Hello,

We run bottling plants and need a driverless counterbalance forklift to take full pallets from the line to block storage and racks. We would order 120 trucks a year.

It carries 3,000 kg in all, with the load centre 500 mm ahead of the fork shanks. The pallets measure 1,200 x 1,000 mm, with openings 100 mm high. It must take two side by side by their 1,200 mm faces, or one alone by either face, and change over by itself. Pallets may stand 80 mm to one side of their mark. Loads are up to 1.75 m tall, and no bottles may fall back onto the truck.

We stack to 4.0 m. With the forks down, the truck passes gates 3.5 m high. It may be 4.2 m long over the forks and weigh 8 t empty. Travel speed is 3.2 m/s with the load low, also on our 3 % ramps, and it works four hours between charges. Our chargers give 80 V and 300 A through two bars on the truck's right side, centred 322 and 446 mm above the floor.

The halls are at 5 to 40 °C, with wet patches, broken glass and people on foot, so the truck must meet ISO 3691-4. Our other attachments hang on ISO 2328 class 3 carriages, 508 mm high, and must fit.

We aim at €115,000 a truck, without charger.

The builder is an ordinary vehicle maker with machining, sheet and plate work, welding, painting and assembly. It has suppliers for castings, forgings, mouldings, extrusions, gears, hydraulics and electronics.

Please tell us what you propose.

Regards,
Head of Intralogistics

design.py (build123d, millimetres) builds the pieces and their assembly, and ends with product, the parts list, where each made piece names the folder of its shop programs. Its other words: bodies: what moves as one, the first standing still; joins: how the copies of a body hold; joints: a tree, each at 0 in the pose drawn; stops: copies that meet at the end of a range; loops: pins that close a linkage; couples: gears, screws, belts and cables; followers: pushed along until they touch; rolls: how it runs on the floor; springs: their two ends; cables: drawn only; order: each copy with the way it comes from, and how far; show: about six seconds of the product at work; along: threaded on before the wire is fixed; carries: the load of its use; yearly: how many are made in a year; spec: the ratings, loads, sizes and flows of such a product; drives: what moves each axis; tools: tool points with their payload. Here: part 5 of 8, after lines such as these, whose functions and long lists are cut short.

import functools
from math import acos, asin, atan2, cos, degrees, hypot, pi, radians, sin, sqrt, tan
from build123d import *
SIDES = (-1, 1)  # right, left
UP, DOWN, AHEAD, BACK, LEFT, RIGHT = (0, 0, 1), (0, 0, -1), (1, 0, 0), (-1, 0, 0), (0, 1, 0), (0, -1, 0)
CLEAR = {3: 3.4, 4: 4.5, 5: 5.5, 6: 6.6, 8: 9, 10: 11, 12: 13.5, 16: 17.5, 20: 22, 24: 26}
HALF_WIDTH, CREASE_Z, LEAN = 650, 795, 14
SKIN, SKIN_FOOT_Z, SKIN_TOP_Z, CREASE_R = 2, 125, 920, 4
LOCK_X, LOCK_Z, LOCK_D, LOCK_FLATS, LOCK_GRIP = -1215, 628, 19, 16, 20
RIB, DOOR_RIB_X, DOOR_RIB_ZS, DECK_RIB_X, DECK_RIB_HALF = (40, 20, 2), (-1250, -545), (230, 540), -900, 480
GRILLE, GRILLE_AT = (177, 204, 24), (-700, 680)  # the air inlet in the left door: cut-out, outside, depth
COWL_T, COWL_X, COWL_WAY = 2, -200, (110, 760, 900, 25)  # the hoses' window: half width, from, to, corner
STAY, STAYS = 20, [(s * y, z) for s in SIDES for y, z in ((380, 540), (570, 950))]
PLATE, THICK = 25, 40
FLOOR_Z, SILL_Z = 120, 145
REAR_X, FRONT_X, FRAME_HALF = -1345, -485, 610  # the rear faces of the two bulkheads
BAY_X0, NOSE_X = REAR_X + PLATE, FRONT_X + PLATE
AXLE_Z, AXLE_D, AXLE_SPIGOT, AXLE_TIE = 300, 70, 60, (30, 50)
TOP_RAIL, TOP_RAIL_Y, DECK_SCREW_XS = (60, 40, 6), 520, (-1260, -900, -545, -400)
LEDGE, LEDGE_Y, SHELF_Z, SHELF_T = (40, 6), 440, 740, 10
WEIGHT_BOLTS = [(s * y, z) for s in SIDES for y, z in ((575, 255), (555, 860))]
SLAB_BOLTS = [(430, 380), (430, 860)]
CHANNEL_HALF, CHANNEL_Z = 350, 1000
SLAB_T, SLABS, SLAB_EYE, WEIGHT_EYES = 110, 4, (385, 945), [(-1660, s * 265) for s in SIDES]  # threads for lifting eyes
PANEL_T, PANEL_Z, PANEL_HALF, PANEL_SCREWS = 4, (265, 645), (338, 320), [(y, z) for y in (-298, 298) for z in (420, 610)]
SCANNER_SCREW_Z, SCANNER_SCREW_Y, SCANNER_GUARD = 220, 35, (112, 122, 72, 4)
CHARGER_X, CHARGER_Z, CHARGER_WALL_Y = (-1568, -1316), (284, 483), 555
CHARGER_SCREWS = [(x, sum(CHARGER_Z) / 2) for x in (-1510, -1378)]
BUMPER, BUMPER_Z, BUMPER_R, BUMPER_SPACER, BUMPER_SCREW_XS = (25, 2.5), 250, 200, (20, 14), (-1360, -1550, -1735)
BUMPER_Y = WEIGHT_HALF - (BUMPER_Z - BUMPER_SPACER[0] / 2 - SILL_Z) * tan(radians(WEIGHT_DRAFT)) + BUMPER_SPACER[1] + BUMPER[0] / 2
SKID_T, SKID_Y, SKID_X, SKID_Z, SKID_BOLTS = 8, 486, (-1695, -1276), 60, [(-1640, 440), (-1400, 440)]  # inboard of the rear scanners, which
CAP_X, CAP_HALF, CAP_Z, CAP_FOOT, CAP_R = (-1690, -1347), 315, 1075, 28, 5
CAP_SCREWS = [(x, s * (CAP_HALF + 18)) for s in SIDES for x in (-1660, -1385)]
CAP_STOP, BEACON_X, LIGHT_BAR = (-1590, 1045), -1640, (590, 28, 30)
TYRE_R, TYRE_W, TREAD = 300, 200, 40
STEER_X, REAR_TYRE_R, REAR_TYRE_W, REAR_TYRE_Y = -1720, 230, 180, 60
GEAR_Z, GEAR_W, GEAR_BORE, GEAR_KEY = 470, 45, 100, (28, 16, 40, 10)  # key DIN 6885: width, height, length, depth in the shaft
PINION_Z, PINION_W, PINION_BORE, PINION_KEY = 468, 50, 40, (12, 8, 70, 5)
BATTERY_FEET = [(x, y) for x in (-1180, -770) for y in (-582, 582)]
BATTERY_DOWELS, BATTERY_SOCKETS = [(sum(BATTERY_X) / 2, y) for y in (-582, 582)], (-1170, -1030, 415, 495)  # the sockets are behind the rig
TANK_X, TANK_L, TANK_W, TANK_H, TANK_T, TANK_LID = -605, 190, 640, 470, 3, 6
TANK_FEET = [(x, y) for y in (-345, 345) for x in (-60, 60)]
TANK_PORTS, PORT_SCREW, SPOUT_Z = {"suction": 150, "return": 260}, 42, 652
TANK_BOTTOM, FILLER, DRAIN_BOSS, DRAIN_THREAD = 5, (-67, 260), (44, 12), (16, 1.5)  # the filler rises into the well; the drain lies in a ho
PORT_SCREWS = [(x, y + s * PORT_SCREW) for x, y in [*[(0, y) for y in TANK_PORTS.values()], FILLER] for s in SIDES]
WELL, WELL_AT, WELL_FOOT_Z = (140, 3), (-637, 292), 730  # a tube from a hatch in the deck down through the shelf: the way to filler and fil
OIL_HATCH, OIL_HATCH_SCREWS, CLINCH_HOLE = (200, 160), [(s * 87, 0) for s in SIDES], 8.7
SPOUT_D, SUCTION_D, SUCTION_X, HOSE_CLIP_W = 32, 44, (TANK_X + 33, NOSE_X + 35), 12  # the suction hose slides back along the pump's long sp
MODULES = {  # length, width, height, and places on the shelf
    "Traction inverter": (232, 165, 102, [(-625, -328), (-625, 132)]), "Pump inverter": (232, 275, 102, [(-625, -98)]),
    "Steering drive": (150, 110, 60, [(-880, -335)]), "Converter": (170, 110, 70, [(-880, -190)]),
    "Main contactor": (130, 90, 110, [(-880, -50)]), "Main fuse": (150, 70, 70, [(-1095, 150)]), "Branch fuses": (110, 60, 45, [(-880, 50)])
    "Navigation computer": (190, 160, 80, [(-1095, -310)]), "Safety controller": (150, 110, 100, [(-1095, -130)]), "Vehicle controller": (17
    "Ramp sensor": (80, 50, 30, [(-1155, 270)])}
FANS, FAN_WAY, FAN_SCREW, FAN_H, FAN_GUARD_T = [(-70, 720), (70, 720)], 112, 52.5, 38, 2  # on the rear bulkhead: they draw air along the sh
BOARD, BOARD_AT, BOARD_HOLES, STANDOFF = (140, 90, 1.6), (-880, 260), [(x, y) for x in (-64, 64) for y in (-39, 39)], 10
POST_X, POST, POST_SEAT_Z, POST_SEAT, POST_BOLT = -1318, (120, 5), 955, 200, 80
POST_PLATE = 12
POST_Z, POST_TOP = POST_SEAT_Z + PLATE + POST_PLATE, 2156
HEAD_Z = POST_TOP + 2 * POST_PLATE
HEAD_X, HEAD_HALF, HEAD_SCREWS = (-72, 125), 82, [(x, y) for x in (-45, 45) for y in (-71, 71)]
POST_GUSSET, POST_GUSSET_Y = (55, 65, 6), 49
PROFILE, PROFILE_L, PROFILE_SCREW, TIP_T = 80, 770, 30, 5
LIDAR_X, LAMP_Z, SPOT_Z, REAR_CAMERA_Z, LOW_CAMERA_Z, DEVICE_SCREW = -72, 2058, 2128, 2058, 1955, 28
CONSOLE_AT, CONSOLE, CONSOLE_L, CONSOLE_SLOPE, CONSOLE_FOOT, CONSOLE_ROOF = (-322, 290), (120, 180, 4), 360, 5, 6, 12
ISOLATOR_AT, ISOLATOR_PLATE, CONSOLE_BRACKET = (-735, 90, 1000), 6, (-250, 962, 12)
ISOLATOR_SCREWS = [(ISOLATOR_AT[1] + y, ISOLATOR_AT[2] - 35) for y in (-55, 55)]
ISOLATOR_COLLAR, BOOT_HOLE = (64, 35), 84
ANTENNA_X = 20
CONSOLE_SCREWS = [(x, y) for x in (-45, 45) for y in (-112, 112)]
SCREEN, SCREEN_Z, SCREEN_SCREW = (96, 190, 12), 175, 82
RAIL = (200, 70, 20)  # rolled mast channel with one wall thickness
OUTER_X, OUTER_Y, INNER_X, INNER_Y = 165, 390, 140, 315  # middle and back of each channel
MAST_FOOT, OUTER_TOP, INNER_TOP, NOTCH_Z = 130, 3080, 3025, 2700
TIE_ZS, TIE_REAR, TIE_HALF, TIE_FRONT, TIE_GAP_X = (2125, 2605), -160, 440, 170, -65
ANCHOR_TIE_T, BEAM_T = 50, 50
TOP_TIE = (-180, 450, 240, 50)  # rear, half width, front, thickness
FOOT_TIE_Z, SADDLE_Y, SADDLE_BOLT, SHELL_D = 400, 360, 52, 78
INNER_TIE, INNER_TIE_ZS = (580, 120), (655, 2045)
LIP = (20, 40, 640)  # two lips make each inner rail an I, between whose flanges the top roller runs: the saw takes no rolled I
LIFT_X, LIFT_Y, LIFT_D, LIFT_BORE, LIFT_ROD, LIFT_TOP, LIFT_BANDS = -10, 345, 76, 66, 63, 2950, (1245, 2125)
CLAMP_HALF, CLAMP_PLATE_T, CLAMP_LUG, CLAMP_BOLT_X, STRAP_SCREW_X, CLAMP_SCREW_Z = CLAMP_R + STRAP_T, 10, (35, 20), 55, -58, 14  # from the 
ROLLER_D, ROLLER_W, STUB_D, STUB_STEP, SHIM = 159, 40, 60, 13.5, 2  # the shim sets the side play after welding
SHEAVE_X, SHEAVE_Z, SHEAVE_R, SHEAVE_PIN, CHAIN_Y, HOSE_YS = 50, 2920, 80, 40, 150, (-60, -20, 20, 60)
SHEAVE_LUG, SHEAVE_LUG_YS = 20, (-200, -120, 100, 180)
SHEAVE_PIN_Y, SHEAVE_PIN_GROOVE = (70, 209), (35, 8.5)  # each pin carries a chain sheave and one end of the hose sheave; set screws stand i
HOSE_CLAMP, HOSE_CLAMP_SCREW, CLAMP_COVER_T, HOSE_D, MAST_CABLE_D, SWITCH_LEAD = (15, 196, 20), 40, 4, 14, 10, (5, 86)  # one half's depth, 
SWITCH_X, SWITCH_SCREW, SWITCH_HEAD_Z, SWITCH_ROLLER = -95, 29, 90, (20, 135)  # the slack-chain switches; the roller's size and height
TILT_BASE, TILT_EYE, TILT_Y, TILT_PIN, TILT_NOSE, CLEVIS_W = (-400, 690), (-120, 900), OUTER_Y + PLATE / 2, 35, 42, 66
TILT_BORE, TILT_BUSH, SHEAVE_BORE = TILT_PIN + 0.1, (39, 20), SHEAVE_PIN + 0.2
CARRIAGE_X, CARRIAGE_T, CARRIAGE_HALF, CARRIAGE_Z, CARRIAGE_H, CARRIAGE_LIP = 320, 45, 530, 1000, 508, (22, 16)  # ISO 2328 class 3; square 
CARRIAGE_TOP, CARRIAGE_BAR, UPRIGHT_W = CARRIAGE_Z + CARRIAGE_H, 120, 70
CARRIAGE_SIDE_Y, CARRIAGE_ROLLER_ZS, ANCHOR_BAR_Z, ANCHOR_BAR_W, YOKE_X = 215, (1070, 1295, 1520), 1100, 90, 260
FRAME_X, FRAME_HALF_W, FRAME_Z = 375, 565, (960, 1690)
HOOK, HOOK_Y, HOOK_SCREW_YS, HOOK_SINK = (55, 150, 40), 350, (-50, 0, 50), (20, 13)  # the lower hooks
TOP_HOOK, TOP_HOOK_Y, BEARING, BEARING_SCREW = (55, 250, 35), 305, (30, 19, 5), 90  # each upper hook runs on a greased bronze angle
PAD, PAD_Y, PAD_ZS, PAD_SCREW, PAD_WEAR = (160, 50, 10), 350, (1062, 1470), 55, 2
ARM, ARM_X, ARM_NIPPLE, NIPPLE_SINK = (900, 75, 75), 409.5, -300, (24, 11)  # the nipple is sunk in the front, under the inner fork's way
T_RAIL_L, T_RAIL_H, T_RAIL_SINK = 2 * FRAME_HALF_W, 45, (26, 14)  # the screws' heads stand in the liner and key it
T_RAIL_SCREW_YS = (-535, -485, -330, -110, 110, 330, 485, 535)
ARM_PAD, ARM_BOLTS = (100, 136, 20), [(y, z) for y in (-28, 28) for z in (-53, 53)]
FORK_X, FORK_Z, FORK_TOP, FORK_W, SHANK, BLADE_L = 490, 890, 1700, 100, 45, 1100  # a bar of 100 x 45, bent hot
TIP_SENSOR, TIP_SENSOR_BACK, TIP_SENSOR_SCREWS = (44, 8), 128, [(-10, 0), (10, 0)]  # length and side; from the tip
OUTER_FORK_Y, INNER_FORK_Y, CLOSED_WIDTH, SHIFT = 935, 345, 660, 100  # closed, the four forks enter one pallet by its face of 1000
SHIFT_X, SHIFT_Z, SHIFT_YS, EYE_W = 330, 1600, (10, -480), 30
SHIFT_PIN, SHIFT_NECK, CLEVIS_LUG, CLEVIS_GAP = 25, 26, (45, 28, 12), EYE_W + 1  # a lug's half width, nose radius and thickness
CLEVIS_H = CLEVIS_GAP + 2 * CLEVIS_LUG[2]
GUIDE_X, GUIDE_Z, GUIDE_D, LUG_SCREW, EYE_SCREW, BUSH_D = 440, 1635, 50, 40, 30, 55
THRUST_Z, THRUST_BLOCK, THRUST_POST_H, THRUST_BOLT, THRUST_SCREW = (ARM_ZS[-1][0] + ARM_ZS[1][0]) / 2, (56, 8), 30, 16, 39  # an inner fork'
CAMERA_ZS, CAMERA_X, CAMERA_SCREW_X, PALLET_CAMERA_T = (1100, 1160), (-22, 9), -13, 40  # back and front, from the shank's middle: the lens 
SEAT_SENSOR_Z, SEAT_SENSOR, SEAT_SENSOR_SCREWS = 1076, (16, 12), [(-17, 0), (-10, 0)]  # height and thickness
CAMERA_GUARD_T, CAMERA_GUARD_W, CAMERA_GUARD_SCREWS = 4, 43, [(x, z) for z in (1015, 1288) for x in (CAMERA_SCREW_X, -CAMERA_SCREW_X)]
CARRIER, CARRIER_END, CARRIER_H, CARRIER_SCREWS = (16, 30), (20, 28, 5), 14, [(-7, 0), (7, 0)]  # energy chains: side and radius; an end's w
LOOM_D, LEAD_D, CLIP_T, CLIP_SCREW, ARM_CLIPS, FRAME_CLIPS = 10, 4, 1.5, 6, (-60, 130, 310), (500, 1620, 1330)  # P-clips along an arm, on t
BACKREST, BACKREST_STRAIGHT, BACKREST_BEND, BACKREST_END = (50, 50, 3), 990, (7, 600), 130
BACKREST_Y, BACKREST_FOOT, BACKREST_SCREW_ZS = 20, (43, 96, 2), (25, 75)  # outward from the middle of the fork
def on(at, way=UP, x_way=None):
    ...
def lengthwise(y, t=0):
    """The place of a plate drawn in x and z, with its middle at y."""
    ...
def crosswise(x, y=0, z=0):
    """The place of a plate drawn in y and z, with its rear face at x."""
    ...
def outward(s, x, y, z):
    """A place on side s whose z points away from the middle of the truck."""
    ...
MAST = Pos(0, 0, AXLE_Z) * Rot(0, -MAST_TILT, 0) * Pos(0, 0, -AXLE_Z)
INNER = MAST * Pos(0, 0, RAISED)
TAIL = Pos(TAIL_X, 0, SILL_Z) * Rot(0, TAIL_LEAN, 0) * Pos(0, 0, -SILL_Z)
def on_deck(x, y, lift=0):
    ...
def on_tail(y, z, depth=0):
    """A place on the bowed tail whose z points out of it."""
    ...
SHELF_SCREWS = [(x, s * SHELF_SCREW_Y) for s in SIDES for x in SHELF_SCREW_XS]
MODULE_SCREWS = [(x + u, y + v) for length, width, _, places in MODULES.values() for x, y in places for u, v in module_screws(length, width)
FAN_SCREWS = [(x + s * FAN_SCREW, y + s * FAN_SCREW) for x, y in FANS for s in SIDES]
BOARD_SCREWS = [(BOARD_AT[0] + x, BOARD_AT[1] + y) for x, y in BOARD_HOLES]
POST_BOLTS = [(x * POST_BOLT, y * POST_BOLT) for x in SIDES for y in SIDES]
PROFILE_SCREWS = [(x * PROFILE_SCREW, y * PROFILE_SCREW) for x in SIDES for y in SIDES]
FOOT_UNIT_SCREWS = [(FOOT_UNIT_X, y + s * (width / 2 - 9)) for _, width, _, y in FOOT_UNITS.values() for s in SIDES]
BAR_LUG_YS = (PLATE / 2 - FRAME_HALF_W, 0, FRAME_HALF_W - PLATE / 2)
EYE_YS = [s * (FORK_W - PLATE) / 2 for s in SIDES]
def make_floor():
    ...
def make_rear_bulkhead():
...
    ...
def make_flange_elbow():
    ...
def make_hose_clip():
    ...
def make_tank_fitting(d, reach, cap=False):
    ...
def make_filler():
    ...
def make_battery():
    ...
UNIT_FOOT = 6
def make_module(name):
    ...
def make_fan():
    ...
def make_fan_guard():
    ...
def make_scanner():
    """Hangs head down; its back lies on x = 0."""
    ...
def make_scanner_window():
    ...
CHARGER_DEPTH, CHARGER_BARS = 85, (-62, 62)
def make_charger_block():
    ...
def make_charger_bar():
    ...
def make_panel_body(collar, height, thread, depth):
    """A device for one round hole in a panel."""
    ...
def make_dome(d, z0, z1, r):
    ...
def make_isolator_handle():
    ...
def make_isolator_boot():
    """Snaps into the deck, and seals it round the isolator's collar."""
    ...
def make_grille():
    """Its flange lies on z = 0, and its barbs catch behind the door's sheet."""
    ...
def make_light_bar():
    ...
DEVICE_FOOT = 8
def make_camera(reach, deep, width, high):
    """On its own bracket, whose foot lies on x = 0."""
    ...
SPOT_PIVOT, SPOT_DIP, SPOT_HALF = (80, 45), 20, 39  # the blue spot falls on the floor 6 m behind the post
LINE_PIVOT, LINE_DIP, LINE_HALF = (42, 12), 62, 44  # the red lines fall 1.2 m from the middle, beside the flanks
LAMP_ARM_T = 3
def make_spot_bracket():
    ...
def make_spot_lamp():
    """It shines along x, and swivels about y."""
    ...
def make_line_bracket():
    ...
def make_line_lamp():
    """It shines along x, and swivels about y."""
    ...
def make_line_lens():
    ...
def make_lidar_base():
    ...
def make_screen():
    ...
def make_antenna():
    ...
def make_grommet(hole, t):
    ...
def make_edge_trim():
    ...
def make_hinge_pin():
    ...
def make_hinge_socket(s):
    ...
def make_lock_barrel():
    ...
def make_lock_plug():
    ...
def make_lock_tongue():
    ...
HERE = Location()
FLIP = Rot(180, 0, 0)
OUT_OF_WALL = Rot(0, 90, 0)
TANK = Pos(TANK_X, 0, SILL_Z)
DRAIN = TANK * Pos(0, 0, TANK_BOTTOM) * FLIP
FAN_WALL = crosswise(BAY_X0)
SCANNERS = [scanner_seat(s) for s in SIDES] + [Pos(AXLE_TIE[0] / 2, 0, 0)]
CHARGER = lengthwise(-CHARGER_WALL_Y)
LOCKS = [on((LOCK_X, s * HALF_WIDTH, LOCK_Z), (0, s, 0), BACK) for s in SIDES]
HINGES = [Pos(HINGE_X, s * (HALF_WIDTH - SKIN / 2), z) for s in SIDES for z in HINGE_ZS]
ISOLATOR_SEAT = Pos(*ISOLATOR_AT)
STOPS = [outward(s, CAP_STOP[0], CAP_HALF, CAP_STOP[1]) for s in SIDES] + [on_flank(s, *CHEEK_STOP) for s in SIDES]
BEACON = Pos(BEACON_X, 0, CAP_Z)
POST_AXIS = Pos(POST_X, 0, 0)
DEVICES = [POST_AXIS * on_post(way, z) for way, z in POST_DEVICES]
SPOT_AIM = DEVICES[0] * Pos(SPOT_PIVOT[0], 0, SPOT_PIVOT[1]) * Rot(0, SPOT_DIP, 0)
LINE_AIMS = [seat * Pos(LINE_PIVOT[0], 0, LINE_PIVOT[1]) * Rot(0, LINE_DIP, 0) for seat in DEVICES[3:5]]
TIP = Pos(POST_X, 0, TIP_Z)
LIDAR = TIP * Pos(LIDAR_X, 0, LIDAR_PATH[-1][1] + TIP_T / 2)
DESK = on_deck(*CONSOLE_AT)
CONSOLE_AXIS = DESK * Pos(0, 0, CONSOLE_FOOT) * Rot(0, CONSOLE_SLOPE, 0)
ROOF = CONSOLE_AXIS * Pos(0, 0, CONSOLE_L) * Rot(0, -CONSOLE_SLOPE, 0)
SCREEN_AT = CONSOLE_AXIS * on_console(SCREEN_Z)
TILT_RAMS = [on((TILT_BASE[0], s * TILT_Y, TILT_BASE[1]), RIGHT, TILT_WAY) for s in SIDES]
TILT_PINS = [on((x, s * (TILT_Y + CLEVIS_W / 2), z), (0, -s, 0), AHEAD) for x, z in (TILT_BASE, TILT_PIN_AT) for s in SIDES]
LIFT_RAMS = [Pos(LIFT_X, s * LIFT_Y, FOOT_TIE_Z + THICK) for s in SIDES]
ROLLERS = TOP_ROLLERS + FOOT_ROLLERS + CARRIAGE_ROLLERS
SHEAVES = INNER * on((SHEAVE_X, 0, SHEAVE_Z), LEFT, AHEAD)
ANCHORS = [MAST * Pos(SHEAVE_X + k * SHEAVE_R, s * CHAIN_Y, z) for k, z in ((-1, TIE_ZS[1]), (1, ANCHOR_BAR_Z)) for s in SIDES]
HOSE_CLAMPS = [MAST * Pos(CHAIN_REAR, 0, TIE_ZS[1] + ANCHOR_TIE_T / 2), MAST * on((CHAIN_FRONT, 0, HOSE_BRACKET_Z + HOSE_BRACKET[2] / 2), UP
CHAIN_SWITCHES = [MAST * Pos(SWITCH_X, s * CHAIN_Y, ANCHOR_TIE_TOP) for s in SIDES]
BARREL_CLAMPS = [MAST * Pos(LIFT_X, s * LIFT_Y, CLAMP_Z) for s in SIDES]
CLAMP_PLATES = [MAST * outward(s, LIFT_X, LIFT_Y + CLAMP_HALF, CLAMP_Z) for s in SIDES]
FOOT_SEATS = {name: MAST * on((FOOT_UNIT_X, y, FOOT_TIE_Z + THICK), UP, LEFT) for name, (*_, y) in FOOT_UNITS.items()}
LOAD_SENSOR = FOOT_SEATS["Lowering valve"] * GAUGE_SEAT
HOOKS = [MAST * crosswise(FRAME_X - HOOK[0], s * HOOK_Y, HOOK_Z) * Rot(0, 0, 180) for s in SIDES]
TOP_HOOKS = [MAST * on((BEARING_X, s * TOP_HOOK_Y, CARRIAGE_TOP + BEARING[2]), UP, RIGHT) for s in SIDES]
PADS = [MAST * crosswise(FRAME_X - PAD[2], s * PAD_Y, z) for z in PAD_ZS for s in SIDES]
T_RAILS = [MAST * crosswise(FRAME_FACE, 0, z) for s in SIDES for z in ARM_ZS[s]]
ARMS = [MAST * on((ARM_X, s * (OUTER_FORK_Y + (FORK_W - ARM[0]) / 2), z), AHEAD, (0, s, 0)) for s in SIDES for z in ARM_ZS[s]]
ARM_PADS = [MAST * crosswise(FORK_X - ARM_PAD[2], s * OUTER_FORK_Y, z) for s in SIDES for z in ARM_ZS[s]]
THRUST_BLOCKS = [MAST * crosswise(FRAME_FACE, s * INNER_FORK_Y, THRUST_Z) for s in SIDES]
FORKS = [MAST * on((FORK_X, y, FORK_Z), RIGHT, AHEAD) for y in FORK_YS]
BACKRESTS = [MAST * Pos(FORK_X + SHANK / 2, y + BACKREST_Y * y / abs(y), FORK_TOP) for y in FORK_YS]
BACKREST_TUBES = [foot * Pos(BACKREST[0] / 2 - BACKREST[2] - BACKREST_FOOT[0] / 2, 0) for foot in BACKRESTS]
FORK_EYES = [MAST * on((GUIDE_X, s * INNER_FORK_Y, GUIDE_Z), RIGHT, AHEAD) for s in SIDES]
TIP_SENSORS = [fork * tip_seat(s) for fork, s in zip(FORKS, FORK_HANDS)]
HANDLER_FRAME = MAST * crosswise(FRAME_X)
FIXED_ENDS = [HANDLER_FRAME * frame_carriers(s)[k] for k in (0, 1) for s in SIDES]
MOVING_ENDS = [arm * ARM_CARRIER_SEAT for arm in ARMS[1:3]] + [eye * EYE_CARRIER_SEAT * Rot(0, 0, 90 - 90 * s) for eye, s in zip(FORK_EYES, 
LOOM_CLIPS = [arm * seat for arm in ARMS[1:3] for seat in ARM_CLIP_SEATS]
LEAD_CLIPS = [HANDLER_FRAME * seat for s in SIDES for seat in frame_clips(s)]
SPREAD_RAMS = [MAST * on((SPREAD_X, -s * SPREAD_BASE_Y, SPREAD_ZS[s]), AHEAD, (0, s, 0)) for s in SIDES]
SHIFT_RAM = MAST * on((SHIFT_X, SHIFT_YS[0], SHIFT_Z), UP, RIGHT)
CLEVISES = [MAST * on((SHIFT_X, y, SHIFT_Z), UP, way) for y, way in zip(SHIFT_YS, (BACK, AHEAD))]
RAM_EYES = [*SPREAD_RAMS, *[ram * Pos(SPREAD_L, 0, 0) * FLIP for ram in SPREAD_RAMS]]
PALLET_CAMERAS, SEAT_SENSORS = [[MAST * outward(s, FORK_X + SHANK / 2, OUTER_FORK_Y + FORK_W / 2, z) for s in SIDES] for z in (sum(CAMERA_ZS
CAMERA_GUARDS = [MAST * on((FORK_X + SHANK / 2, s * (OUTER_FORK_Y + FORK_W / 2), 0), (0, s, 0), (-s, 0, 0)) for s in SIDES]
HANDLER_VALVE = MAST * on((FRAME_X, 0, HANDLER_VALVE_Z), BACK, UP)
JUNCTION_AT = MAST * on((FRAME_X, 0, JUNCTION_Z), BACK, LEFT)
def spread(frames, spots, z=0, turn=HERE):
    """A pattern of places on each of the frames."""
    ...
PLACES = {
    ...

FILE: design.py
    "Drain ring": [DRAIN * Pos(0, 0, DRAIN_BOSS[1])],
    "Drain plug": [DRAIN * Pos(0, 0, DRAIN_BOSS[1] + 1.5)],
    "Suction pipe": spread([TANK], [(0, TANK_PORTS["suction"])], TANK_H + TANK_LID),
    "Return filter": spread([TANK], [(0, TANK_PORTS["return"])], TANK_H + TANK_LID),
    "Filler": spread([TANK], [FILLER], TANK_H + TANK_LID),
    "Filter screw": spread([TANK], PORT_SCREWS, TANK_H + TANK_LID + 6),
    "Tank bolt": spread([TANK], TANK_FEET, TANK_T),
    # battery and electrics
    "Battery": [Pos(0, 0, SILL_Z)],
    "Battery dowel": spread([HERE], BATTERY_DOWELS, FLOOR_Z),
    "Battery bolt": spread([HERE], BATTERY_FEET, SILL_Z + 10),
    "Shelf": [Pos(0, 0, SHELF_Z)],
    "Traction inverter": spread([HERE], MODULES["Traction inverter"][3], SHELF_Z + SHELF_T),
    "Pump inverter": spread([HERE], MODULES["Pump inverter"][3], SHELF_Z + SHELF_T),
    "Steering drive": spread([HERE], MODULES["Steering drive"][3], SHELF_Z + SHELF_T),
    "Converter": spread([HERE], MODULES["Converter"][3], SHELF_Z + SHELF_T),
    "Main contactor": spread([HERE], MODULES["Main contactor"][3], SHELF_Z + SHELF_T),
    "Main fuse": spread([HERE], MODULES["Main fuse"][3], SHELF_Z + SHELF_T),
    "Branch fuses": spread([HERE], MODULES["Branch fuses"][3], SHELF_Z + SHELF_T),
    "Inverter fuses": spread([HERE], MODULES["Inverter fuses"][3], SHELF_Z + SHELF_T),
    "Navigation computer": spread([HERE], MODULES["Navigation computer"][3], SHELF_Z + SHELF_T),
    "Safety controller": spread([HERE], MODULES["Safety controller"][3], SHELF_Z + SHELF_T),
    "Vehicle controller": spread([HERE], MODULES["Vehicle controller"][3], SHELF_Z + SHELF_T),
    "Ramp sensor": spread([HERE], MODULES["Ramp sensor"][3], SHELF_Z + SHELF_T),
    "Module screw": spread([HERE], MODULE_SCREWS, SHELF_Z + SHELF_T + UNIT_FOOT),
    "Fan": spread([FAN_WALL], FANS),
    "Fan guard": spread([FAN_WALL], FANS, FAN_H),
    "Fan screw": spread([FAN_WALL], FAN_SCREWS, FAN_H + FAN_GUARD_T),
    "Standoff": spread([HERE], BOARD_SCREWS, SHELF_Z + SHELF_T),
    "Valve board": spread([HERE], [BOARD_AT], SHELF_Z + SHELF_T + STANDOFF),
    "Board screw": spread([HERE], BOARD_SCREWS, SHELF_Z + SHELF_T + STANDOFF + BOARD[2]),
    "Shelf screw": spread([HERE], SHELF_SCREWS, SHELF_Z + SHELF_T),
    # tail
    "Counterweight": [HERE],
    "Weight bolt": spread([crosswise(BAY_X0)], WEIGHT_BOLTS),
    "Ballast slab": [on((REAR_X - (k + 0.5) * SLAB_T, 0, 0), (s, 0, 0), (0, s, 0)) for s in SIDES for k in range(SLABS)],
    "Slab bolt": [on((REAR_X - SLABS * SLAB_T, s * y, z), BACK) for s in SIDES for y, z in SLAB_BOLTS],
    "Slab washer": [crosswise(BAY_X0, s * y, z) for s in SIDES for y, z in SLAB_BOLTS],
    "Slab nut": [crosswise(BAY_X0 + 3, s * y, z) for s in SIDES for y, z in SLAB_BOLTS],
    "Tail panel": [TAIL],
    "Tail screw": [on_tail(y, z) for y, z in PANEL_SCREWS],
    "Right skid": [HERE],
    "Left skid": [HERE],
    "Skid bolt": [on((x, s * y, FLOOR_Z - SKID_T), DOWN) for s in SIDES for x, y in SKID_BOLTS],
    "Scanner guard": SCANNERS,
    "Safety scanner": spread(SCANNERS, [(SCANNER_GUARD[3], 0)]),
    "Scanner window": spread(SCANNERS, [(SCANNER_GUARD[3], 0)]),
    "Scanner screw": spread(SCANNERS, [(SCANNER_GUARD[3] + 8, s * SCANNER_SCREW_Y) for s in SIDES], SCANNER_SCREW_Z, OUT_OF_WALL),
    "Charging block": [CHARGER],
    "Minus bar": [CHARGER * Pos(0, sum(CHARGER_Z) / 2 + CHARGER_BARS[0], CHARGER_DEPTH)],
    "Plus bar": [CHARGER * Pos(0, sum(CHARGER_Z) / 2 + CHARGER_BARS[1], CHARGER_DEPTH)],
    "Charger screw": spread([CHARGER], CHARGER_SCREWS, CHARGER_DEPTH + 10),
    "Bumper": [Pos(0, 0, BUMPER_Z)],
    "Bumper spacer": [outward(s, x, BUMPER_Y - BUMPER[0] / 2 - BUMPER_SPACER[1], BUMPER_Z) for s in SIDES for x in BUMPER_SCREW_XS],
    "Bumper screw": [outward(s, x, BUMPER_Y - BUMPER[0] / 2 + BUMPER[1], BUMPER_Z) for s in SIDES for x in BUMPER_SCREW_XS],
    # covers
    "Right door": [HERE],
    "Left door": [HERE],
    "Air grille": [outward(1, GRILLE_AT[0], HALF_WIDTH, GRILLE_AT[1])],
    "Door rib": [on((DOOR_RIB_X[0], s * (HALF_WIDTH - SKIN - RIB[1] / 2), z), AHEAD, UP) for s in SIDES for z in DOOR_RIB_ZS],
    "Hinge pin": HINGES,
    "Right hinge socket": HINGES[:2],
    "Left hinge socket": HINGES[2:],
    "Lock barrel": LOCKS,
    "Lock plug": LOCKS,
    "Lock nut": spread(LOCKS, [(0, 0)], -SKIN - 3),
    "Lock tongue": LOCKS,
    "Cowl": [crosswise(COWL_X)],
    "Cowl screw": spread([crosswise(COWL_X)], STAYS, COWL_T),
    "Cowl grommet": [crosswise(COWL_X)],
    "Deck": [HERE],
    "Deck rib": [on_deck(DECK_RIB_X, -DECK_RIB_HALF, -SKIN - RIB[1] / 2) * on((0, 0, 0), LEFT, AHEAD)],
    "Deck screw": [on_deck(x, s * TOP_RAIL_Y) for s in SIDES for x in DECK_SCREW_XS],
    "Service well": [Pos(*WELL_AT, WELL_FOOT_Z)],
    "Service hatch": [on_deck(*WELL_AT)],
    "Hatch nut": spread([on_deck(*WELL_AT)], OIL_HATCH_SCREWS, -SKIN, FLIP),
    "Hatch screw": spread([on_deck(*WELL_AT)], OIL_HATCH_SCREWS, SKIN),
    "Console foot": [DESK],
    "Console": [CONSOLE_AXIS],
    "Console roof": [ROOF],
    "Antenna": [ROOF * Pos(ANTENNA_X, 0, CONSOLE_ROOF)],
    "Console screw": spread([DESK], CONSOLE_SCREWS, CONSOLE_FOOT),
    "Touch screen": [SCREEN_AT],
    "Screen screw": [SCREEN_AT * Pos(SCREEN[2], 0, s * SCREEN_SCREW) * OUT_OF_WALL for s in SIDES],
    "Isolator bracket": [ISOLATOR_SEAT],
    "Bracket screw": [on((FRONT_X - ISOLATOR_PLATE, y, z), BACK) for y, z in ISOLATOR_SCREWS],
    "Isolator body": [ISOLATOR_SEAT],
    "Isolator handle": [ISOLATOR_SEAT],
    "Isolator nut": [ISOLATOR_SEAT * Pos(0, 0, -ISOLATOR_PLATE - 5)],
    "Isolator boot": [on_deck(*ISOLATOR_AT[:2])],
    "Rear cap": [HERE],
    "Cap screw": spread([HERE], CAP_SCREWS, CHANNEL_Z + SKIN),
    "Stop button": STOPS,
    "Stop button head": STOPS,
    "Stop button nut": spread(STOPS, [(0, 0)], -SKIN - 6),
    "Beacon base": [BEACON],
    "Beacon dome": [BEACON],
    "Beacon nut": spread([BEACON], [(0, 0)], -SKIN - 6),
    "Light bar": [Pos(CAP_X[0], 0, CAP_STOP[1])],
    "Light bar screw": [crosswise(CAP_X[0] + SKIN, s * 250, CAP_STOP[1]) for s in SIDES],
    # sensor post
    "Post foot": [Pos(POST_X, 0, POST_SEAT_Z + PLATE)],
    "Post tube": [POST_AXIS],
    "Post collar": [Pos(POST_X, 0, POST_TOP)],
    "Post gusset": [Pos(POST_X + POST[0] / 2, 0, POST_TOP) * lengthwise(s * POST_GUSSET_Y, POST_GUSSET[2]) for s in SIDES],
    "Post bolt": spread([POST_AXIS], POST_BOLTS, POST_Z),
    "Head plate": [Pos(POST_X, 0, POST_TOP + POST_PLATE)],
    "Head screw": spread([POST_AXIS], HEAD_SCREWS, HEAD_Z),
    "Post extension": [Pos(POST_X, 0, HEAD_Z)],
    "Extension screw": spread([POST_AXIS], PROFILE_SCREWS, HEAD_Z - POST_PLATE, FLIP),
    "Tip plate": [TIP],
    "Grommet": [TIP * Pos(-75, 0, 0)],
    "Lidar bracket": [TIP],
    "Tip screw": [TIP * Pos(x, y, TIP_T * (1 + (x > 0))) for x, y in PROFILE_SCREWS],
    "Navigation lidar": [LIDAR],
    "Lidar window": [LIDAR],
    "Lidar screw": spread([LIDAR], [(0, s * DEVICE_SCREW) for s in SIDES], -TIP_T, FLIP),
    "Obstacle camera": [DEVICES[5], TIP * TIP_CAMERA_AT],
    "Rear camera": [DEVICES[1]],
    "Floor camera": [DEVICES[2]],
    "Spot bracket": DEVICES[:1],
    "Spot lamp": [SPOT_AIM],
    "Spot lens": [SPOT_AIM * OUT_OF_WALL],
    "Line bracket": DEVICES[3:5],
    "Line lamp": LINE_AIMS,
    "Line lens": LINE_AIMS,
    "Swivel screw": [aim * outward(s, 0, half + LAMP_ARM_T, 0) for aim, half in zip([SPOT_AIM, *LINE_AIMS], (SPOT_HALF, LINE_HALF, LINE_HALF)) for s in SIDES],
    "Device screw": spread([*DEVICES, TIP * TIP_CAMERA_AT], [(DEVICE_FOOT, s * DEVICE_SCREW) for s in SIDES], 0, OUT_OF_WALL),
    # outer mast
    "Outer rail": [MAST * Pos(OUTER_X, s * OUTER_Y, MAST_FOOT) * Rot(0, 0, 90 - 90 * s) for s in SIDES],
    "Rail head": [MAST * lengthwise(s * (OUTER_Y - RAIL[2] / 2), RAIL[2]) for s in SIDES],
    "Foot tie": [MAST * Pos(0, 0, FOOT_TIE_Z)],
    "Middle tie": [MAST * Pos(0, 0, TIE_ZS[0])],
    "Anchor tie": [MAST * Pos(0, 0, TIE_ZS[1])],
    "Top tie": [MAST * Pos(0, 0, OUTER_TOP - TOP_TIE[3])],
    "Head gusset": [MAST * lengthwise(s * (OUTER_Y + SHEAVE_LUG / 2), SHEAVE_LUG) for s in SIDES],
    "Mast saddle": [MAST * Pos(0, 0, AXLE_Z) * lengthwise(s * (SADDLE_Y + THICK / 2), THICK) for s in SIDES],
    "Saddle cap": [MAST * Pos(0, 0, AXLE_Z) * lengthwise(s * (SADDLE_Y + THICK / 2), THICK) * Rot(0, 0, 180) for s in SIDES],
    "Half shell": [MAST * outward(s, 0, SADDLE_Y, AXLE_Z) * Rot(0, 0, 90 + 90 * s * k) for k in (1, -1) for s in SIDES],
    "Saddle bolt": [MAST * on((k * SADDLE_BOLT, s * (SADDLE_Y + THICK / 2), AXLE_Z - SADDLE_CAP_H), DOWN, LEFT) for s in SIDES for k in SIDES],
    "Tilt lug": [MAST * Pos(TILT_EYE[0], 0, TILT_EYE[1]) * lengthwise(s * TILT_Y, PLATE) for s in SIDES],
    "Tilt bush": spread(TILT_PINS, [(0, 0)], (CLEVIS_W - TILT_BUSH[1]) / 2),
    "Tilt barrel": TILT_RAMS,
    "Tilt rod": TILT_RAMS,
    "Tilt pin": TILT_PINS,
    "Tilt circlip": spread(TILT_PINS, [(0, 0)], 66.35),
    "Roller stub": ROLLERS,
    "Roller shim": spread(ROLLERS, [(0, 0)], STUB_STEP - SHIM),
    "Roller hub": ROLLERS,
    "Mast roller": ROLLERS,
    "Side pad": ROLLERS,
    "Lift barrel": [MAST * ram for ram in LIFT_RAMS],
    "Barrel screw": [MAST * ram * Pos(0, 0, -THICK) * FLIP for ram in LIFT_RAMS],
    "Lift rod": [INNER * ram for ram in LIFT_RAMS],
    "Cylinder guide": BARREL_CLAMPS,
    "Guide strap": BARREL_CLAMPS,
    "Guide lug": CLAMP_PLATES,
    "Guide plate": CLAMP_PLATES,
    "Guide bolt": spread(CLAMP_PLATES, CLAMP_BOLTS, CLAMP_PLATE_T),
    "Strap screw": spread(CLAMP_PLATES, STRAP_SCREWS, -2 * CLAMP_HALF, FLIP),
    "Height encoder": [FOOT_SEATS["Height encoder"]],
    "Lowering valve": [FOOT_SEATS["Lowering valve"]],
    "Tilt sensor": [FOOT_SEATS["Tilt sensor"]],
    "Foot unit screw": spread([MAST], FOOT_UNIT_SCREWS, FOOT_TIE_Z + THICK + UNIT_FOOT),
    "Load sensor": [LOAD_SENSOR],
    "Chain switch": CHAIN_SWITCHES,
    "Switch lever": CHAIN_SWITCHES,
    "Switch screw": spread(CHAIN_SWITCHES, [(0, k * SWITCH_SCREW) for k in SIDES], UNIT_FOOT),
    # inner mast
    "Inner rail": [INNER * Pos(INNER_X, s * INNER_Y, MAST_FOOT) * Rot(0, 0, 90 - 90 * s) for s in SIDES],
    "Rail lip": [INNER * on((INNER_X + k * (RAIL[0] / 2 - LIP[0]), s * INNER_Y, LIP[2] + LIP_L / 2), (0, 0, -k * s), (-k, 0, 0)) for s in SIDES for k in SIDES],
    "Inner tie": [INNER * crosswise(INNER_X - RAIL[0] / 2 - PLATE, 0, z) for z in INNER_TIE_ZS],
    "Top beam": [INNER * Pos(0, 0, INNER_TOP)],
    "Sheave lug": [INNER * Pos(SHEAVE_X, 0, SHEAVE_Z) * lengthwise(y + SHEAVE_LUG / 2, SHEAVE_LUG) for y in SHEAVE_LUG_YS],
    "Sheave pin": [SHEAVES * turn for turn in (FLIP, HERE)],
    "Sheave set screw": [INNER * on((SHEAVE_X, y + SHEAVE_LUG / 2, SHEAVE_Z - SHEAVE_PIN_GROOVE[0] / 2 - 20), DOWN) for y in SHEAVE_LUG_YS],
    "Chain sheave hub": [SHEAVES * Pos(0, 0, s * CHAIN_Y) for s in SIDES],
    "Chain sheave": [SHEAVES * Pos(0, 0, s * CHAIN_Y) for s in SIDES],
    "Hose sheave hub": [SHEAVES],
    "Hose sheave": [SHEAVES],
    "Rod bolt": spread([INNER], [(LIFT_X, s * LIFT_Y) for s in SIDES], INNER_TOP + BEAM_T),
    "Chain anchor": ANCHORS,
    "Anchor nut": spread(ANCHORS[:2], [(0, 0)], ANCHOR_TIE_T) + spread(ANCHORS[2:], [(0, 0)], THICK) + spread(ANCHORS, [(0, 0)], -18),
    "Hose clamp": [clamp * Rot(0, 0, turn) for clamp in HOSE_CLAMPS for turn in (0, 180)],
    "Clamp cover": spread(HOSE_CLAMPS, [(HOSE_CLAMP[0], 0)], 0, OUT_OF_WALL),
    "Clamp screw": spread(HOSE_CLAMPS, [(HOSE_CLAMP[0] + CLAMP_COVER_T, s * HOSE_CLAMP_SCREW) for s in SIDES], 0, OUT_OF_WALL),
    # carriage
    "Carriage side": [MAST * lengthwise(s * (CARRIAGE_SIDE_Y + PLATE / 2), PLATE) for s in SIDES],
    "Carriage bar": [MAST * crosswise(CARRIAGE_X, 0, z) * Rot(0, 0, turn) for z, turn in ((CARRIAGE_Z, 180), (CARRIAGE_TOP, 0))],
    "Carriage upright": [MAST * crosswise(CARRIAGE_X, s * (CARRIAGE_HALF - UPRIGHT_W / 2), CARRIAGE_Z) for s in SIDES],
    "Anchor bar": [MAST * Pos(SHEAVE_X + SHEAVE_R, 0, ANCHOR_BAR_Z)],
    "Carriage yoke": [MAST * crosswise(YOKE_X, 0, SHIFT_Z)],
    "Clevis lug": [clevis * Pos(0, 0, z) for clevis in CLEVISES for z in (-CLEVIS_H / 2, CLEVIS_GAP / 2)],
    "Hose bracket": [MAST * Pos(0, 0, HOSE_BRACKET_Z)],
    # handler
    "Handler frame": [HANDLER_FRAME],
    "Top hook": TOP_HOOKS,
    "Hook bearing": TOP_HOOKS,
    "Bearing screw": spread(TOP_HOOKS, [(k * BEARING_SCREW, BEARING_HOLE) for k in SIDES], 1 - BEARING[2], FLIP),
    "Hook nipple": spread(TOP_HOOKS, [(0, BEARING_HOLE)], TOP_HOOK[2]),
    "Carriage hook": HOOKS,
    "Hook screw": spread(HOOKS, [(y, 0) for y in HOOK_SCREW_YS], HOOK_SINK[1], FLIP),
    "Slide pad": PADS,
    "Pad screw": spread(PADS, [(k * PAD_SCREW, 0) for k in SIDES], PAD_WEAR, FLIP),
    "T-rail": T_RAILS,
    "Rail liner": T_RAILS,
    "Rail screw": spread(T_RAILS, [(x, 0) for x in T_RAIL_SCREW_YS], T_RAIL_H - T_RAIL_SINK[1]),
    "Bar lug": [MAST * Pos(GUIDE_X, 0, GUIDE_Z) * lengthwise(y, PLATE) for y in BAR_LUG_YS],
    "Lug screw": [MAST * on((FRAME_X, y, GUIDE_Z + k * LUG_SCREW), BACK) for y in BAR_LUG_YS for k in SIDES],
    "Guide bar": [MAST * on((GUIDE_X, 0, GUIDE_Z), LEFT)],
    "Bar set screw": [MAST * on((GUIDE_X + GUIDE_BAR_D / 2 + 16, y, GUIDE_Z), AHEAD) for y in BAR_LUG_YS],
    "Fork spring": [MAST * outward(s, GUIDE_X, PLATE / 2, GUIDE_Z) for s in SIDES],
    "Stop sleeve": [MAST * outward(s, GUIDE_X, INNER_FORK_Y + FORK_W / 2, GUIDE_Z) for s in SIDES],
    "Fork eye": FORK_EYES,
    "Eye bush": [eye * Pos(0, 0, -y - PLATE / 2) for eye in FORK_EYES for y in EYE_YS],
    "Inner fork": FORKS[2:],
    "Eye screw": [MAST * on((FORK_X + SHANK, s * INNER_FORK_Y + y, GUIDE_Z + k * EYE_SCREW), AHEAD) for s in SIDES for y in EYE_YS for k in SIDES],
    "Thrust post": spread(THRUST_BLOCKS, [(0, 0)], THRUST_BLOCK[1]),
    "Thrust block": THRUST_BLOCKS,
    "Thrust bolt": spread(THRUST_BLOCKS, [(k * THRUST_BOLT, 0) for k in SIDES], THRUST_BLOCK[1] + HOOK_SINK[1], FLIP),
    "Thrust screw": spread(THRUST_BLOCKS, [(k * THRUST_SCREW, 0) for k in SIDES], 1, FLIP),
    "Right outer fork": FORKS[:1],
    "Left outer fork": FORKS[1:2],
    "Arm bar": ARMS,
    "Arm pad": ARM_PADS,
    "Arm bolt": spread(ARM_PADS, ARM_BOLTS, 0, FLIP),
    "Arm nipple": spread(ARMS, [(ARM_NIPPLE, 0)], ARM[2] - NIPPLE_SINK[1]),
    "Spread barrel": SPREAD_RAMS,
    "Spread rod": SPREAD_RAMS,
    "Shift barrel": [SHIFT_RAM],
    "Shift rod": [SHIFT_RAM],
    "Shift pin": spread(CLEVISES, [(0, 0)], CLEVIS_H / 2, FLIP),
    "Shift circlip": spread(CLEVISES, [(0, 0)], -CLEVIS_H / 2 - 0.55, FLIP),
    "Eye spacer": spread(RAM_EYES, [(0, 0)], -1.5 * EYE_W),
    "Eye bolt": spread(RAM_EYES, [(0, 0)], EYE_W / 2),
    "Handler valve": [HANDLER_VALVE],
    "Handler junction": [JUNCTION_AT],
    "Manifold screw": spread([HANDLER_VALVE], [(z, 0) for z in HANDLER_VALVE_SCREWS], UNIT_FOOT) + spread([JUNCTION_AT], [(y, 0) for y in JUNCTION_SCREWS], UNIT_FOOT),
    "Backrest foot": BACKRESTS,
    "Backrest bolt": spread(BACKRESTS, [(0, 0)], BACKREST_FOOT[1]),
    "Backrest": BACKREST_TUBES,

    "Backrest plug": [tube * BACKREST_TIP for tube in BACKREST_TUBES],
    "Backrest screw": [tube * on((-BACKREST[0] / 2, 0, z), BACK) for tube in BACKREST_TUBES for z in BACKREST_SCREW_ZS],
    "Pallet camera": PALLET_CAMERAS,
    "Camera screw": spread(PALLET_CAMERAS, [(CAMERA_SCREW_X, z - sum(CAMERA_ZS) / 2) for z in CAMERA_ZS], PALLET_CAMERA_T),
    "Camera guard": CAMERA_GUARDS,
    "Camera guard screw": spread(CAMERA_GUARDS, CAMERA_GUARD_SCREWS, CAMERA_GUARD_T),
    "Seat sensor": SEAT_SENSORS,
    "Seat sensor screw": spread(SEAT_SENSORS, SEAT_SENSOR_SCREWS, SEAT_SENSOR[1]),
    "Tip sensor": TIP_SENSORS,
    "Tip sensor screw": spread(TIP_SENSORS, TIP_SENSOR_SCREWS, TIP_SENSOR[1]),
    "Fixed carrier end": FIXED_ENDS,
    "Moving carrier end": MOVING_ENDS,
    "Carrier screw": spread(MOVING_ENDS + FIXED_ENDS, CARRIER_SCREWS, CARRIER_END[2]),
    "Loom clip": LOOM_CLIPS,
    "Lead clip": LEAD_CLIPS,
    "Clip screw": spread(LOOM_CLIPS + LEAD_CLIPS, [(0, 0)], 2 * CLIP_T),
}

if __name__ == "__main__":
    def placed(name, piece):
        return [place * piece for place in PLACES[name]]

    assembly = Compound(children=[
        *placed("Floor", make_floor()),  # Floor
        *placed("Rear bulkhead", make_rear_bulkhead()),  # Rear bulkhead
        *placed("Front bulkhead", make_front_bulkhead()),  # Front bulkhead
        *placed("Drive plate", make_drive_plate()),  # Drive plate
        *placed("Nose plate", make_nose_plate()),  # Nose plate
        *placed("Side web", make_side_web()),  # Side web
        *placed("Drive gusset", make_drive_gusset()),  # Drive gusset
        *placed("Axle bar", make_axle_bar()),  # Axle bar
        *placed("Axle tie", make_axle_tie()),  # Axle tie
        *placed("Scanner post", make_scanner_post()),  # Scanner post
        *placed("Tilt bracket", make_tilt_bracket()),  # Tilt bracket
        *placed("Steering bridge", make_steering_bridge()),  # Steering bridge
        *placed("Bridge gusset", make_bridge_gusset()),  # Bridge gusset
        *placed("Top rail", make_top_rail()),  # Top rail
        *placed("Deck tab", make_deck_tab()),  # Deck tab
        *placed("Right ledge", make_right_ledge()),  # Right ledge
        *placed("Left ledge", make_left_ledge()),  # Left ledge
        *placed("Post seat", make_post_seat()),  # Post seat
        *placed("Door keeper", make_door_keeper()),  # Door keeper
        *placed("Console bracket", make_console_bracket()),  # Console bracket
        *placed("Cowl stay", make_cowl_stay()),  # Cowl stay
        *placed("Fender web", make_fender_web()),  # Fender web
        *placed("Fender", make_fender()),  # Fender
        *placed("Right cheek", make_right_cheek()),  # Right cheek
        *placed("Left cheek", make_left_cheek()),  # Left cheek
        *placed("Small cable bush", make_grommet(40, PLATE)),  # Small cable bush
        *placed("Middle cable bush", make_grommet(60, PLATE)),  # Middle cable bush
        *placed("Large cable bush", make_grommet(80, PLATE)),  # Large cable bush
        *placed("Gearbox housing", make_gearbox_housing()),  # Gearbox housing
        *placed("Gearbox hub", make_gearbox_hub()),  # Gearbox hub
        *placed("Gearbox input", make_gearbox_input()),  # Gearbox input
        *placed("Gearbox dowel", make_diamond_pin()),  # Gearbox dowel
        *placed("Gearbox bolt", make_hex_bolt(16, 45)),  # Gearbox bolt
        *placed("Traction stator", make_motor_stator()),  # Traction stator
        *placed("Traction rotor", make_motor_rotor()),  # Traction rotor
        *placed("Motor bolt", make_hex_bolt(12, 40)),  # Motor bolt
        *placed("Brake magnet", make_brake_magnet()),  # Brake magnet
        *placed("Brake disc", make_ring(35, 132, 11.4)),  # Brake disc
        *placed("Brake screw", make_cap_screw(8, 60)),  # Brake screw
        *placed("Front rim", make_front_rim()),  # Front rim
        *placed("Front tyre", make_tyre(TYRE_R, WHEEL_GAP, WHEEL_GAP + TYRE_W, TREAD)),  # Front tyre
        *placed("Front wheel bolt", make_hex_bolt(16, 40)),  # Front wheel bolt
        *placed("Steering housing", make_steering_housing()),  # Steering housing
        *placed("Housing bolt", make_hex_bolt(16, 55)),  # Housing bolt
        *placed("Lower bearing cup", make_bearing_cup(30216)),  # Lower bearing cup
        *placed("Lower bearing cone", make_bearing_cone(30216)),  # Lower bearing cone
        *placed("Upper bearing cup", make_bearing_cup(30214)),  # Upper bearing cup
        *placed("Upper bearing cone", make_bearing_cone(30214)),  # Upper bearing cone
        *placed("Inner hub bearing cup", make_bearing_cup(30212)),  # Inner hub bearing cup
        *placed("Inner hub bearing cone", make_bearing_cone(30212)),  # Inner hub bearing cone
        *placed("Outer hub bearing cup", make_bearing_cup(30210)),  # Outer hub bearing cup
        *placed("Outer hub bearing cone", make_bearing_cone(30210)),  # Outer hub bearing cone
        *placed("Grease nipple", make_grease_nipple()),  # Grease nipple
        *placed("Spindle seal", make_shaft_seal(90, 140, 13)),  # Spindle seal
        *placed("Steering spindle", make_steering_spindle()),  # Steering spindle
        *placed("Spindle nut", make_lock_nut(65, 85, 12)),  # Spindle nut
        *placed("Steering gear", make_steering_gear()),  # Steering gear
        *placed("Gear key", make_key(GEAR_BORE, GEAR_KEY)),  # Gear key
        *placed("Rear axle", make_rear_axle()),  # Rear axle
        *placed("Axle set screw", make_set_screw(12, 20)),  # Axle set screw
        *placed("Encoder lid", make_encoder_lid()),  # Encoder lid
        *placed("Lid screw", make_cap_screw(6, 16)),  # Lid screw
        *placed("Steering encoder", make_encoder_body()),  # Steering encoder
        *placed("Encoder magnet", make_encoder_magnet()),  # Encoder magnet
        *placed("Encoder screw", make_cap_screw(5, 10)),  # Encoder screw
        *placed("Steering motor", make_steering_motor()),  # Steering motor
        *placed("Steering output", make_steering_output()),  # Steering output
        *placed("Steering motor screw", make_cap_screw(10, 30)),  # Steering motor screw
        *placed("Steering pinion", make_steering_pinion()),  # Steering pinion
        *placed("Pinion key", make_key(PINION_BORE, PINION_KEY)),  # Pinion key
        *placed("Pinion washer", make_pinion_washer()),  # Pinion washer
        *placed("Pinion screw", make_countersunk_screw(12, 30)),  # Pinion screw
        *placed("Gear nipple", make_grease_nipple()),  # Gear nipple
        *placed("Gear guard", make_gear_guard()),  # Gear guard
        *placed("Guard screw", make_button_screw(6, 12)),  # Guard screw
        *placed("Rear hub", make_rear_hub()),  # Rear hub
        *placed("Hub seal", make_shaft_seal(70, 110, 12)),  # Hub seal
        *placed("Hub nut", make_lock_nut(45, 65, 10)),  # Hub nut
        *placed("Hub cap", make_hub_cap()),  # Hub cap
        *placed("Rear rim", make_rear_rim()),  # Rear rim
        *placed("Rear tyre", make_tyre(REAR_TYRE_R, REAR_TYRE_Y, REAR_TYRE_Y + REAR_TYRE_W, 35)),  # Rear tyre
        *placed("Rear wheel bolt", make_hex_bolt(12, 30)),  # Rear wheel bolt
        *placed("Pump motor", make_pump_motor()),  # Pump motor
        *placed("Gear pump", make_gear_pump()),  # Gear pump
        *placed("Pump bolt", make_hex_bolt(12, 35)),  # Pump bolt
        *placed("Valve block", make_valve_block()),  # Valve block
        *placed("Valve screw", make_cap_screw(8, 90)),  # Valve screw
        *placed("Pipe union", make_pipe_union()),  # Pipe union
        *placed("Pressure pipe", make_pressure_pipe()),  # Pressure pipe
        *placed("Flange elbow", make_flange_elbow()),  # Flange elbow
        *placed("Elbow screw", make_cap_screw(6, 45)),  # Elbow screw
        *placed("Suction hose", make_ring(SPOUT_D - 0.5, SUCTION_D, SUCTION_X[1] - SUCTION_X[0])),  # Suction hose
        *placed("Hose clip", make_hose_clip()),  # Hose clip
        *placed("Tank half", make_tank_half()),  # Tank half
        *placed("Tank end", make_tank_end()),  # Tank end
        *placed("Tank lid", make_tank_lid()),  # Tank lid
        *placed("Drain boss", make_drain_boss()),  # Drain boss
        *placed("Drain ring", make_ring(16.2, 20, 1.5)),  # Drain ring
        *placed("Drain plug", make_screw_plug()),  # Drain plug
        *placed("Suction pipe", make_tank_fitting(42, 420)),  # Suction pipe
        *placed("Return filter", make_tank_fitting(58, 260, cap=True)),  # Return filter
        *placed("Filler", make_filler()),  # Filler
        *placed("Filter screw", make_cap_screw(6, 12)),  # Filter screw
        *placed("Tank bolt", make_hex_bolt(10, 20)),  # Tank bolt
        *placed("Battery", make_battery()),  # Battery
        *placed("Battery dowel", make_dowel()),  # Battery dowel
        *placed("Battery bolt", make_hex_bolt(12, 30)),  # Battery bolt
        *placed("Shelf", make_shelf()),  # Shelf
        *placed("Traction inverter", make_module("Traction inverter")),  # Traction inverter
        *placed("Pump inverter", make_module("Pump inverter")),  # Pump inverter
        *placed("Steering drive", make_module("Steering drive")),  # Steering drive
        *placed("Converter", make_module("Converter")),  # Converter
        *placed("Main contactor", make_module("Main contactor")),  # Main contactor
        *placed("Main fuse", make_module("Main fuse")),  # Main fuse
        *placed("Branch fuses", make_module("Branch fuses")),  # Branch fuses
        *placed("Inverter fuses", make_module("Inverter fuses")),  # Inverter fuses
        *placed("Navigation computer", make_module("Navigation computer")),  # Navigation computer
        *placed("Safety controller", make_module("Safety controller")),  # Safety controller
        *placed("Vehicle controller", make_module("Vehicle controller")),  # Vehicle controller
        *placed("Ramp sensor", make_module("Ramp sensor")),  # Ramp sensor
        *placed("Module screw", make_cap_screw(6, 16)),  # Module screw
        *placed("Fan", make_fan()),  # Fan
        *placed("Fan guard", make_fan_guard()),  # Fan guard
        *placed("Fan screw", make_cap_screw(4, 50)),  # Fan screw
        *placed("Standoff", make_standoff()),  # Standoff
        *placed("Valve board", make_valve_board()),  # Valve board
        *placed("Board screw", make_cap_screw(3, 6)),  # Board screw
        *placed("Shelf screw", make_cap_screw(6, 16)),  # Shelf screw
        *placed("Counterweight", make_counterweight()),  # Counterweight
        *placed("Weight bolt", make_hex_bolt(20, 60)),  # Weight bolt
        *placed("Ballast slab", make_ballast_slab()),  # Ballast slab
        *placed("Slab bolt", make_hex_bolt(20, 500)),  # Slab bolt
        *placed("Slab washer", make_ring(21, 37, 3)),  # Slab washer
        *placed("Slab nut", make_nut(20, 30, 18)),  # Slab nut
        *placed("Tail panel", make_tail_panel()),  # Tail panel
        *placed("Tail screw", make_button_screw(6, 16)),  # Tail screw
        *placed("Right skid", make_right_skid()),  # Right skid
        *placed("Left skid", make_left_skid()),  # Left skid
        *placed("Skid bolt", make_hex_bolt(12, 30)),  # Skid bolt
        *placed("Scanner guard", make_scanner_guard()),  # Scanner guard
        *placed("Safety scanner", make_scanner()),  # Safety scanner
        *placed("Scanner window", make_scanner_window()),  # Scanner window
        *placed("Scanner screw", make_cap_screw(6, 25)),  # Scanner screw
        *placed("Charging block", make_charger_block()),  # Charging block
        *placed("Minus bar", make_charger_bar()),  # Minus bar
        *placed("Plus bar", make_charger_bar()),  # Plus bar
        *placed("Charger screw", make_cap_screw(8, 110)),  # Charger screw
        *placed("Bumper", make_bumper()),  # Bumper
        *placed("Bumper spacer", make_ring(CLEAR[8], *BUMPER_SPACER)),  # Bumper spacer
        *placed("Bumper screw", make_cap_screw(8, 30)),  # Bumper screw
        *placed("Right door", make_right_door()),  # Right door
        *placed("Left door", make_left_door()),  # Left door
        *placed("Air grille", make_grille()),  # Air grille
        *placed("Door rib", make_door_rib()),  # Door rib
        *placed("Hinge pin", make_hinge_pin()),  # Hinge pin
        *placed("Right hinge socket", make_hinge_socket(-1)),  # Right hinge socket
        *placed("Left hinge socket", make_hinge_socket(1)),  # Left hinge socket
        *placed("Lock barrel", make_lock_barrel()),  # Lock barrel
        *placed("Lock plug", make_lock_plug()),  # Lock plug
        *placed("Lock nut", make_nut(LOCK_D, 22, 3)),  # Lock nut
        *placed("Lock tongue", make_lock_tongue()),  # Lock tongue
        *placed("Cowl", make_cowl()),  # Cowl
        *placed("Cowl screw", make_button_screw(8, 16)),  # Cowl screw
        *placed("Cowl grommet", make_edge_trim()),  # Cowl grommet
        *placed("Deck", make_deck()),  # Deck
        *placed("Deck rib", make_deck_rib()),  # Deck rib
        *placed("Deck screw", make_button_screw(6, 12)),  # Deck screw
        *placed("Service well", make_service_well()),  # Service well
        *placed("Service hatch", make_service_hatch()),  # Service hatch
        *placed("Hatch nut", make_clinch_nut()),  # Hatch nut
        *placed("Hatch screw", make_button_screw(6, 12)),  # Hatch screw
        *placed("Console foot", make_console_foot()),  # Console foot
        *placed("Console", make_console()),  # Console
        *placed("Console roof", make_console_roof()),  # Console roof
        *placed("Antenna", make_antenna()),  # Antenna
        *placed("Console screw", make_cap_screw(6, 20)),  # Console screw
        *placed("Touch screen", make_screen()),  # Touch screen
        *placed("Screen screw", make_cap_screw(4, 16)),  # Screen screw
        *placed("Isolator bracket", make_isolator_bracket()),  # Isolator bracket
        *placed("Bracket screw", make_cap_screw(8, 25)),  # Bracket screw
        *placed("Isolator body", make_panel_body(*ISOLATOR_COLLAR, 40, 60)),  # Isolator body
        *placed("Isolator handle", make_isolator_handle()),  # Isolator handle
        *placed("Isolator nut", make_nut(40, 46, 5)),  # Isolator nut
        *placed("Isolator boot", make_isolator_boot()),  # Isolator boot
        *placed("Rear cap", make_rear_cap()),  # Rear cap
        *placed("Cap screw", make_button_screw(6, 12)),  # Cap screw
        *placed("Stop button", make_panel_body(46, 11, 22, 47)),  # Stop button
        *placed("Stop button head", make_dome(34, 11, 32, 8)),  # Stop button head
        *placed("Stop button nut", make_nut(22, 26, 6)),  # Stop button nut
        *placed("Beacon base", make_panel_body(84, 22, 22, 22)),  # Beacon base
        *placed("Beacon dome", make_dome(80, 22, 85, 30)),  # Beacon dome
        *placed("Beacon nut", make_nut(22, 26, 6)),  # Beacon nut
        *placed("Light bar", make_light_bar()),  # Light bar
        *placed("Light bar screw", make_cap_screw(5, 10)),  # Light bar screw
        *placed("Post foot", make_post_foot()),  # Post foot
        *placed("Post tube", make_post_tube()),  # Post tube
        *placed("Post collar", make_post_collar()),  # Post collar
        *placed("Post gusset", make_post_gusset()),  # Post gusset
        *placed("Post bolt", make_hex_bolt(12, 35)),  # Post bolt
        *placed("Head plate", make_head_plate()),  # Head plate
        *placed("Head screw", make_cap_screw(8, 25)),  # Head screw
        *placed("Post extension", make_post_extension()),  # Post extension
        *placed("Extension screw", make_cap_screw(8, 30)),  # Extension screw
        *placed("Tip plate", make_tip_plate()),  # Tip plate
        *placed("Grommet", make_grommet(15, TIP_T)),  # Grommet
        *placed("Lidar bracket", make_lidar_bracket()),  # Lidar bracket
        *placed("Tip screw", make_cap_screw(8, 25)),  # Tip screw
        *placed("Navigation lidar", make_lidar_base()),  # Navigation lidar
        *placed("Lidar window", make_dome(70, 62, 118, 32)),  # Lidar window
        *placed("Lidar screw", make_cap_screw(5, 12)),  # Lidar screw
        *placed("Obstacle camera", make_camera(DEVICE_FOOT, 55, 84, 68)),  # Obstacle camera
        *placed("Rear camera", make_camera(70, 85, 96, 88)),  # Rear camera
        *placed("Floor camera", make_camera(52, 55, 70, 66)),  # Floor camera
        *placed("Spot bracket", make_spot_bracket()),  # Spot bracket
        *placed("Spot lamp", make_spot_lamp()),  # Spot lamp
        *placed("Spot lens", make_dome(68, 25, 36, 9)),  # Spot lens
        *placed("Line bracket", make_line_bracket()),  # Line bracket
        *placed("Line lamp", make_line_lamp()),  # Line lamp
        *placed("Line lens", make_line_lens()),  # Line lens
        *placed("Swivel screw", make_cap_screw(6, 12)),  # Swivel screw
        *placed("Device screw", make_cap_screw(5, 16)),  # Device screw
        *placed("Outer rail", make_outer_rail()),  # Outer rail
        *placed("Rail head", make_rail_head()),  # Rail head
        *placed("Foot tie", make_foot_tie()),  # Foot tie
        *placed("Middle tie", make_middle_tie()),  # Middle tie
        *placed("Anchor tie", make_anchor_tie()),  # Anchor tie
        *placed("Top tie", make_top_tie()),  # Top tie
        *placed("Head gusset", make_head_gusset()),  # Head gusset
        *placed("Mast saddle", make_mast_saddle()),  # Mast saddle
        *placed("Saddle cap", make_saddle_cap()),  # Saddle cap
        *placed("Half shell", make_half_shell()),  # Half shell
        *placed("Saddle bolt", make_hex_bolt(12, 80)),  # Saddle bolt
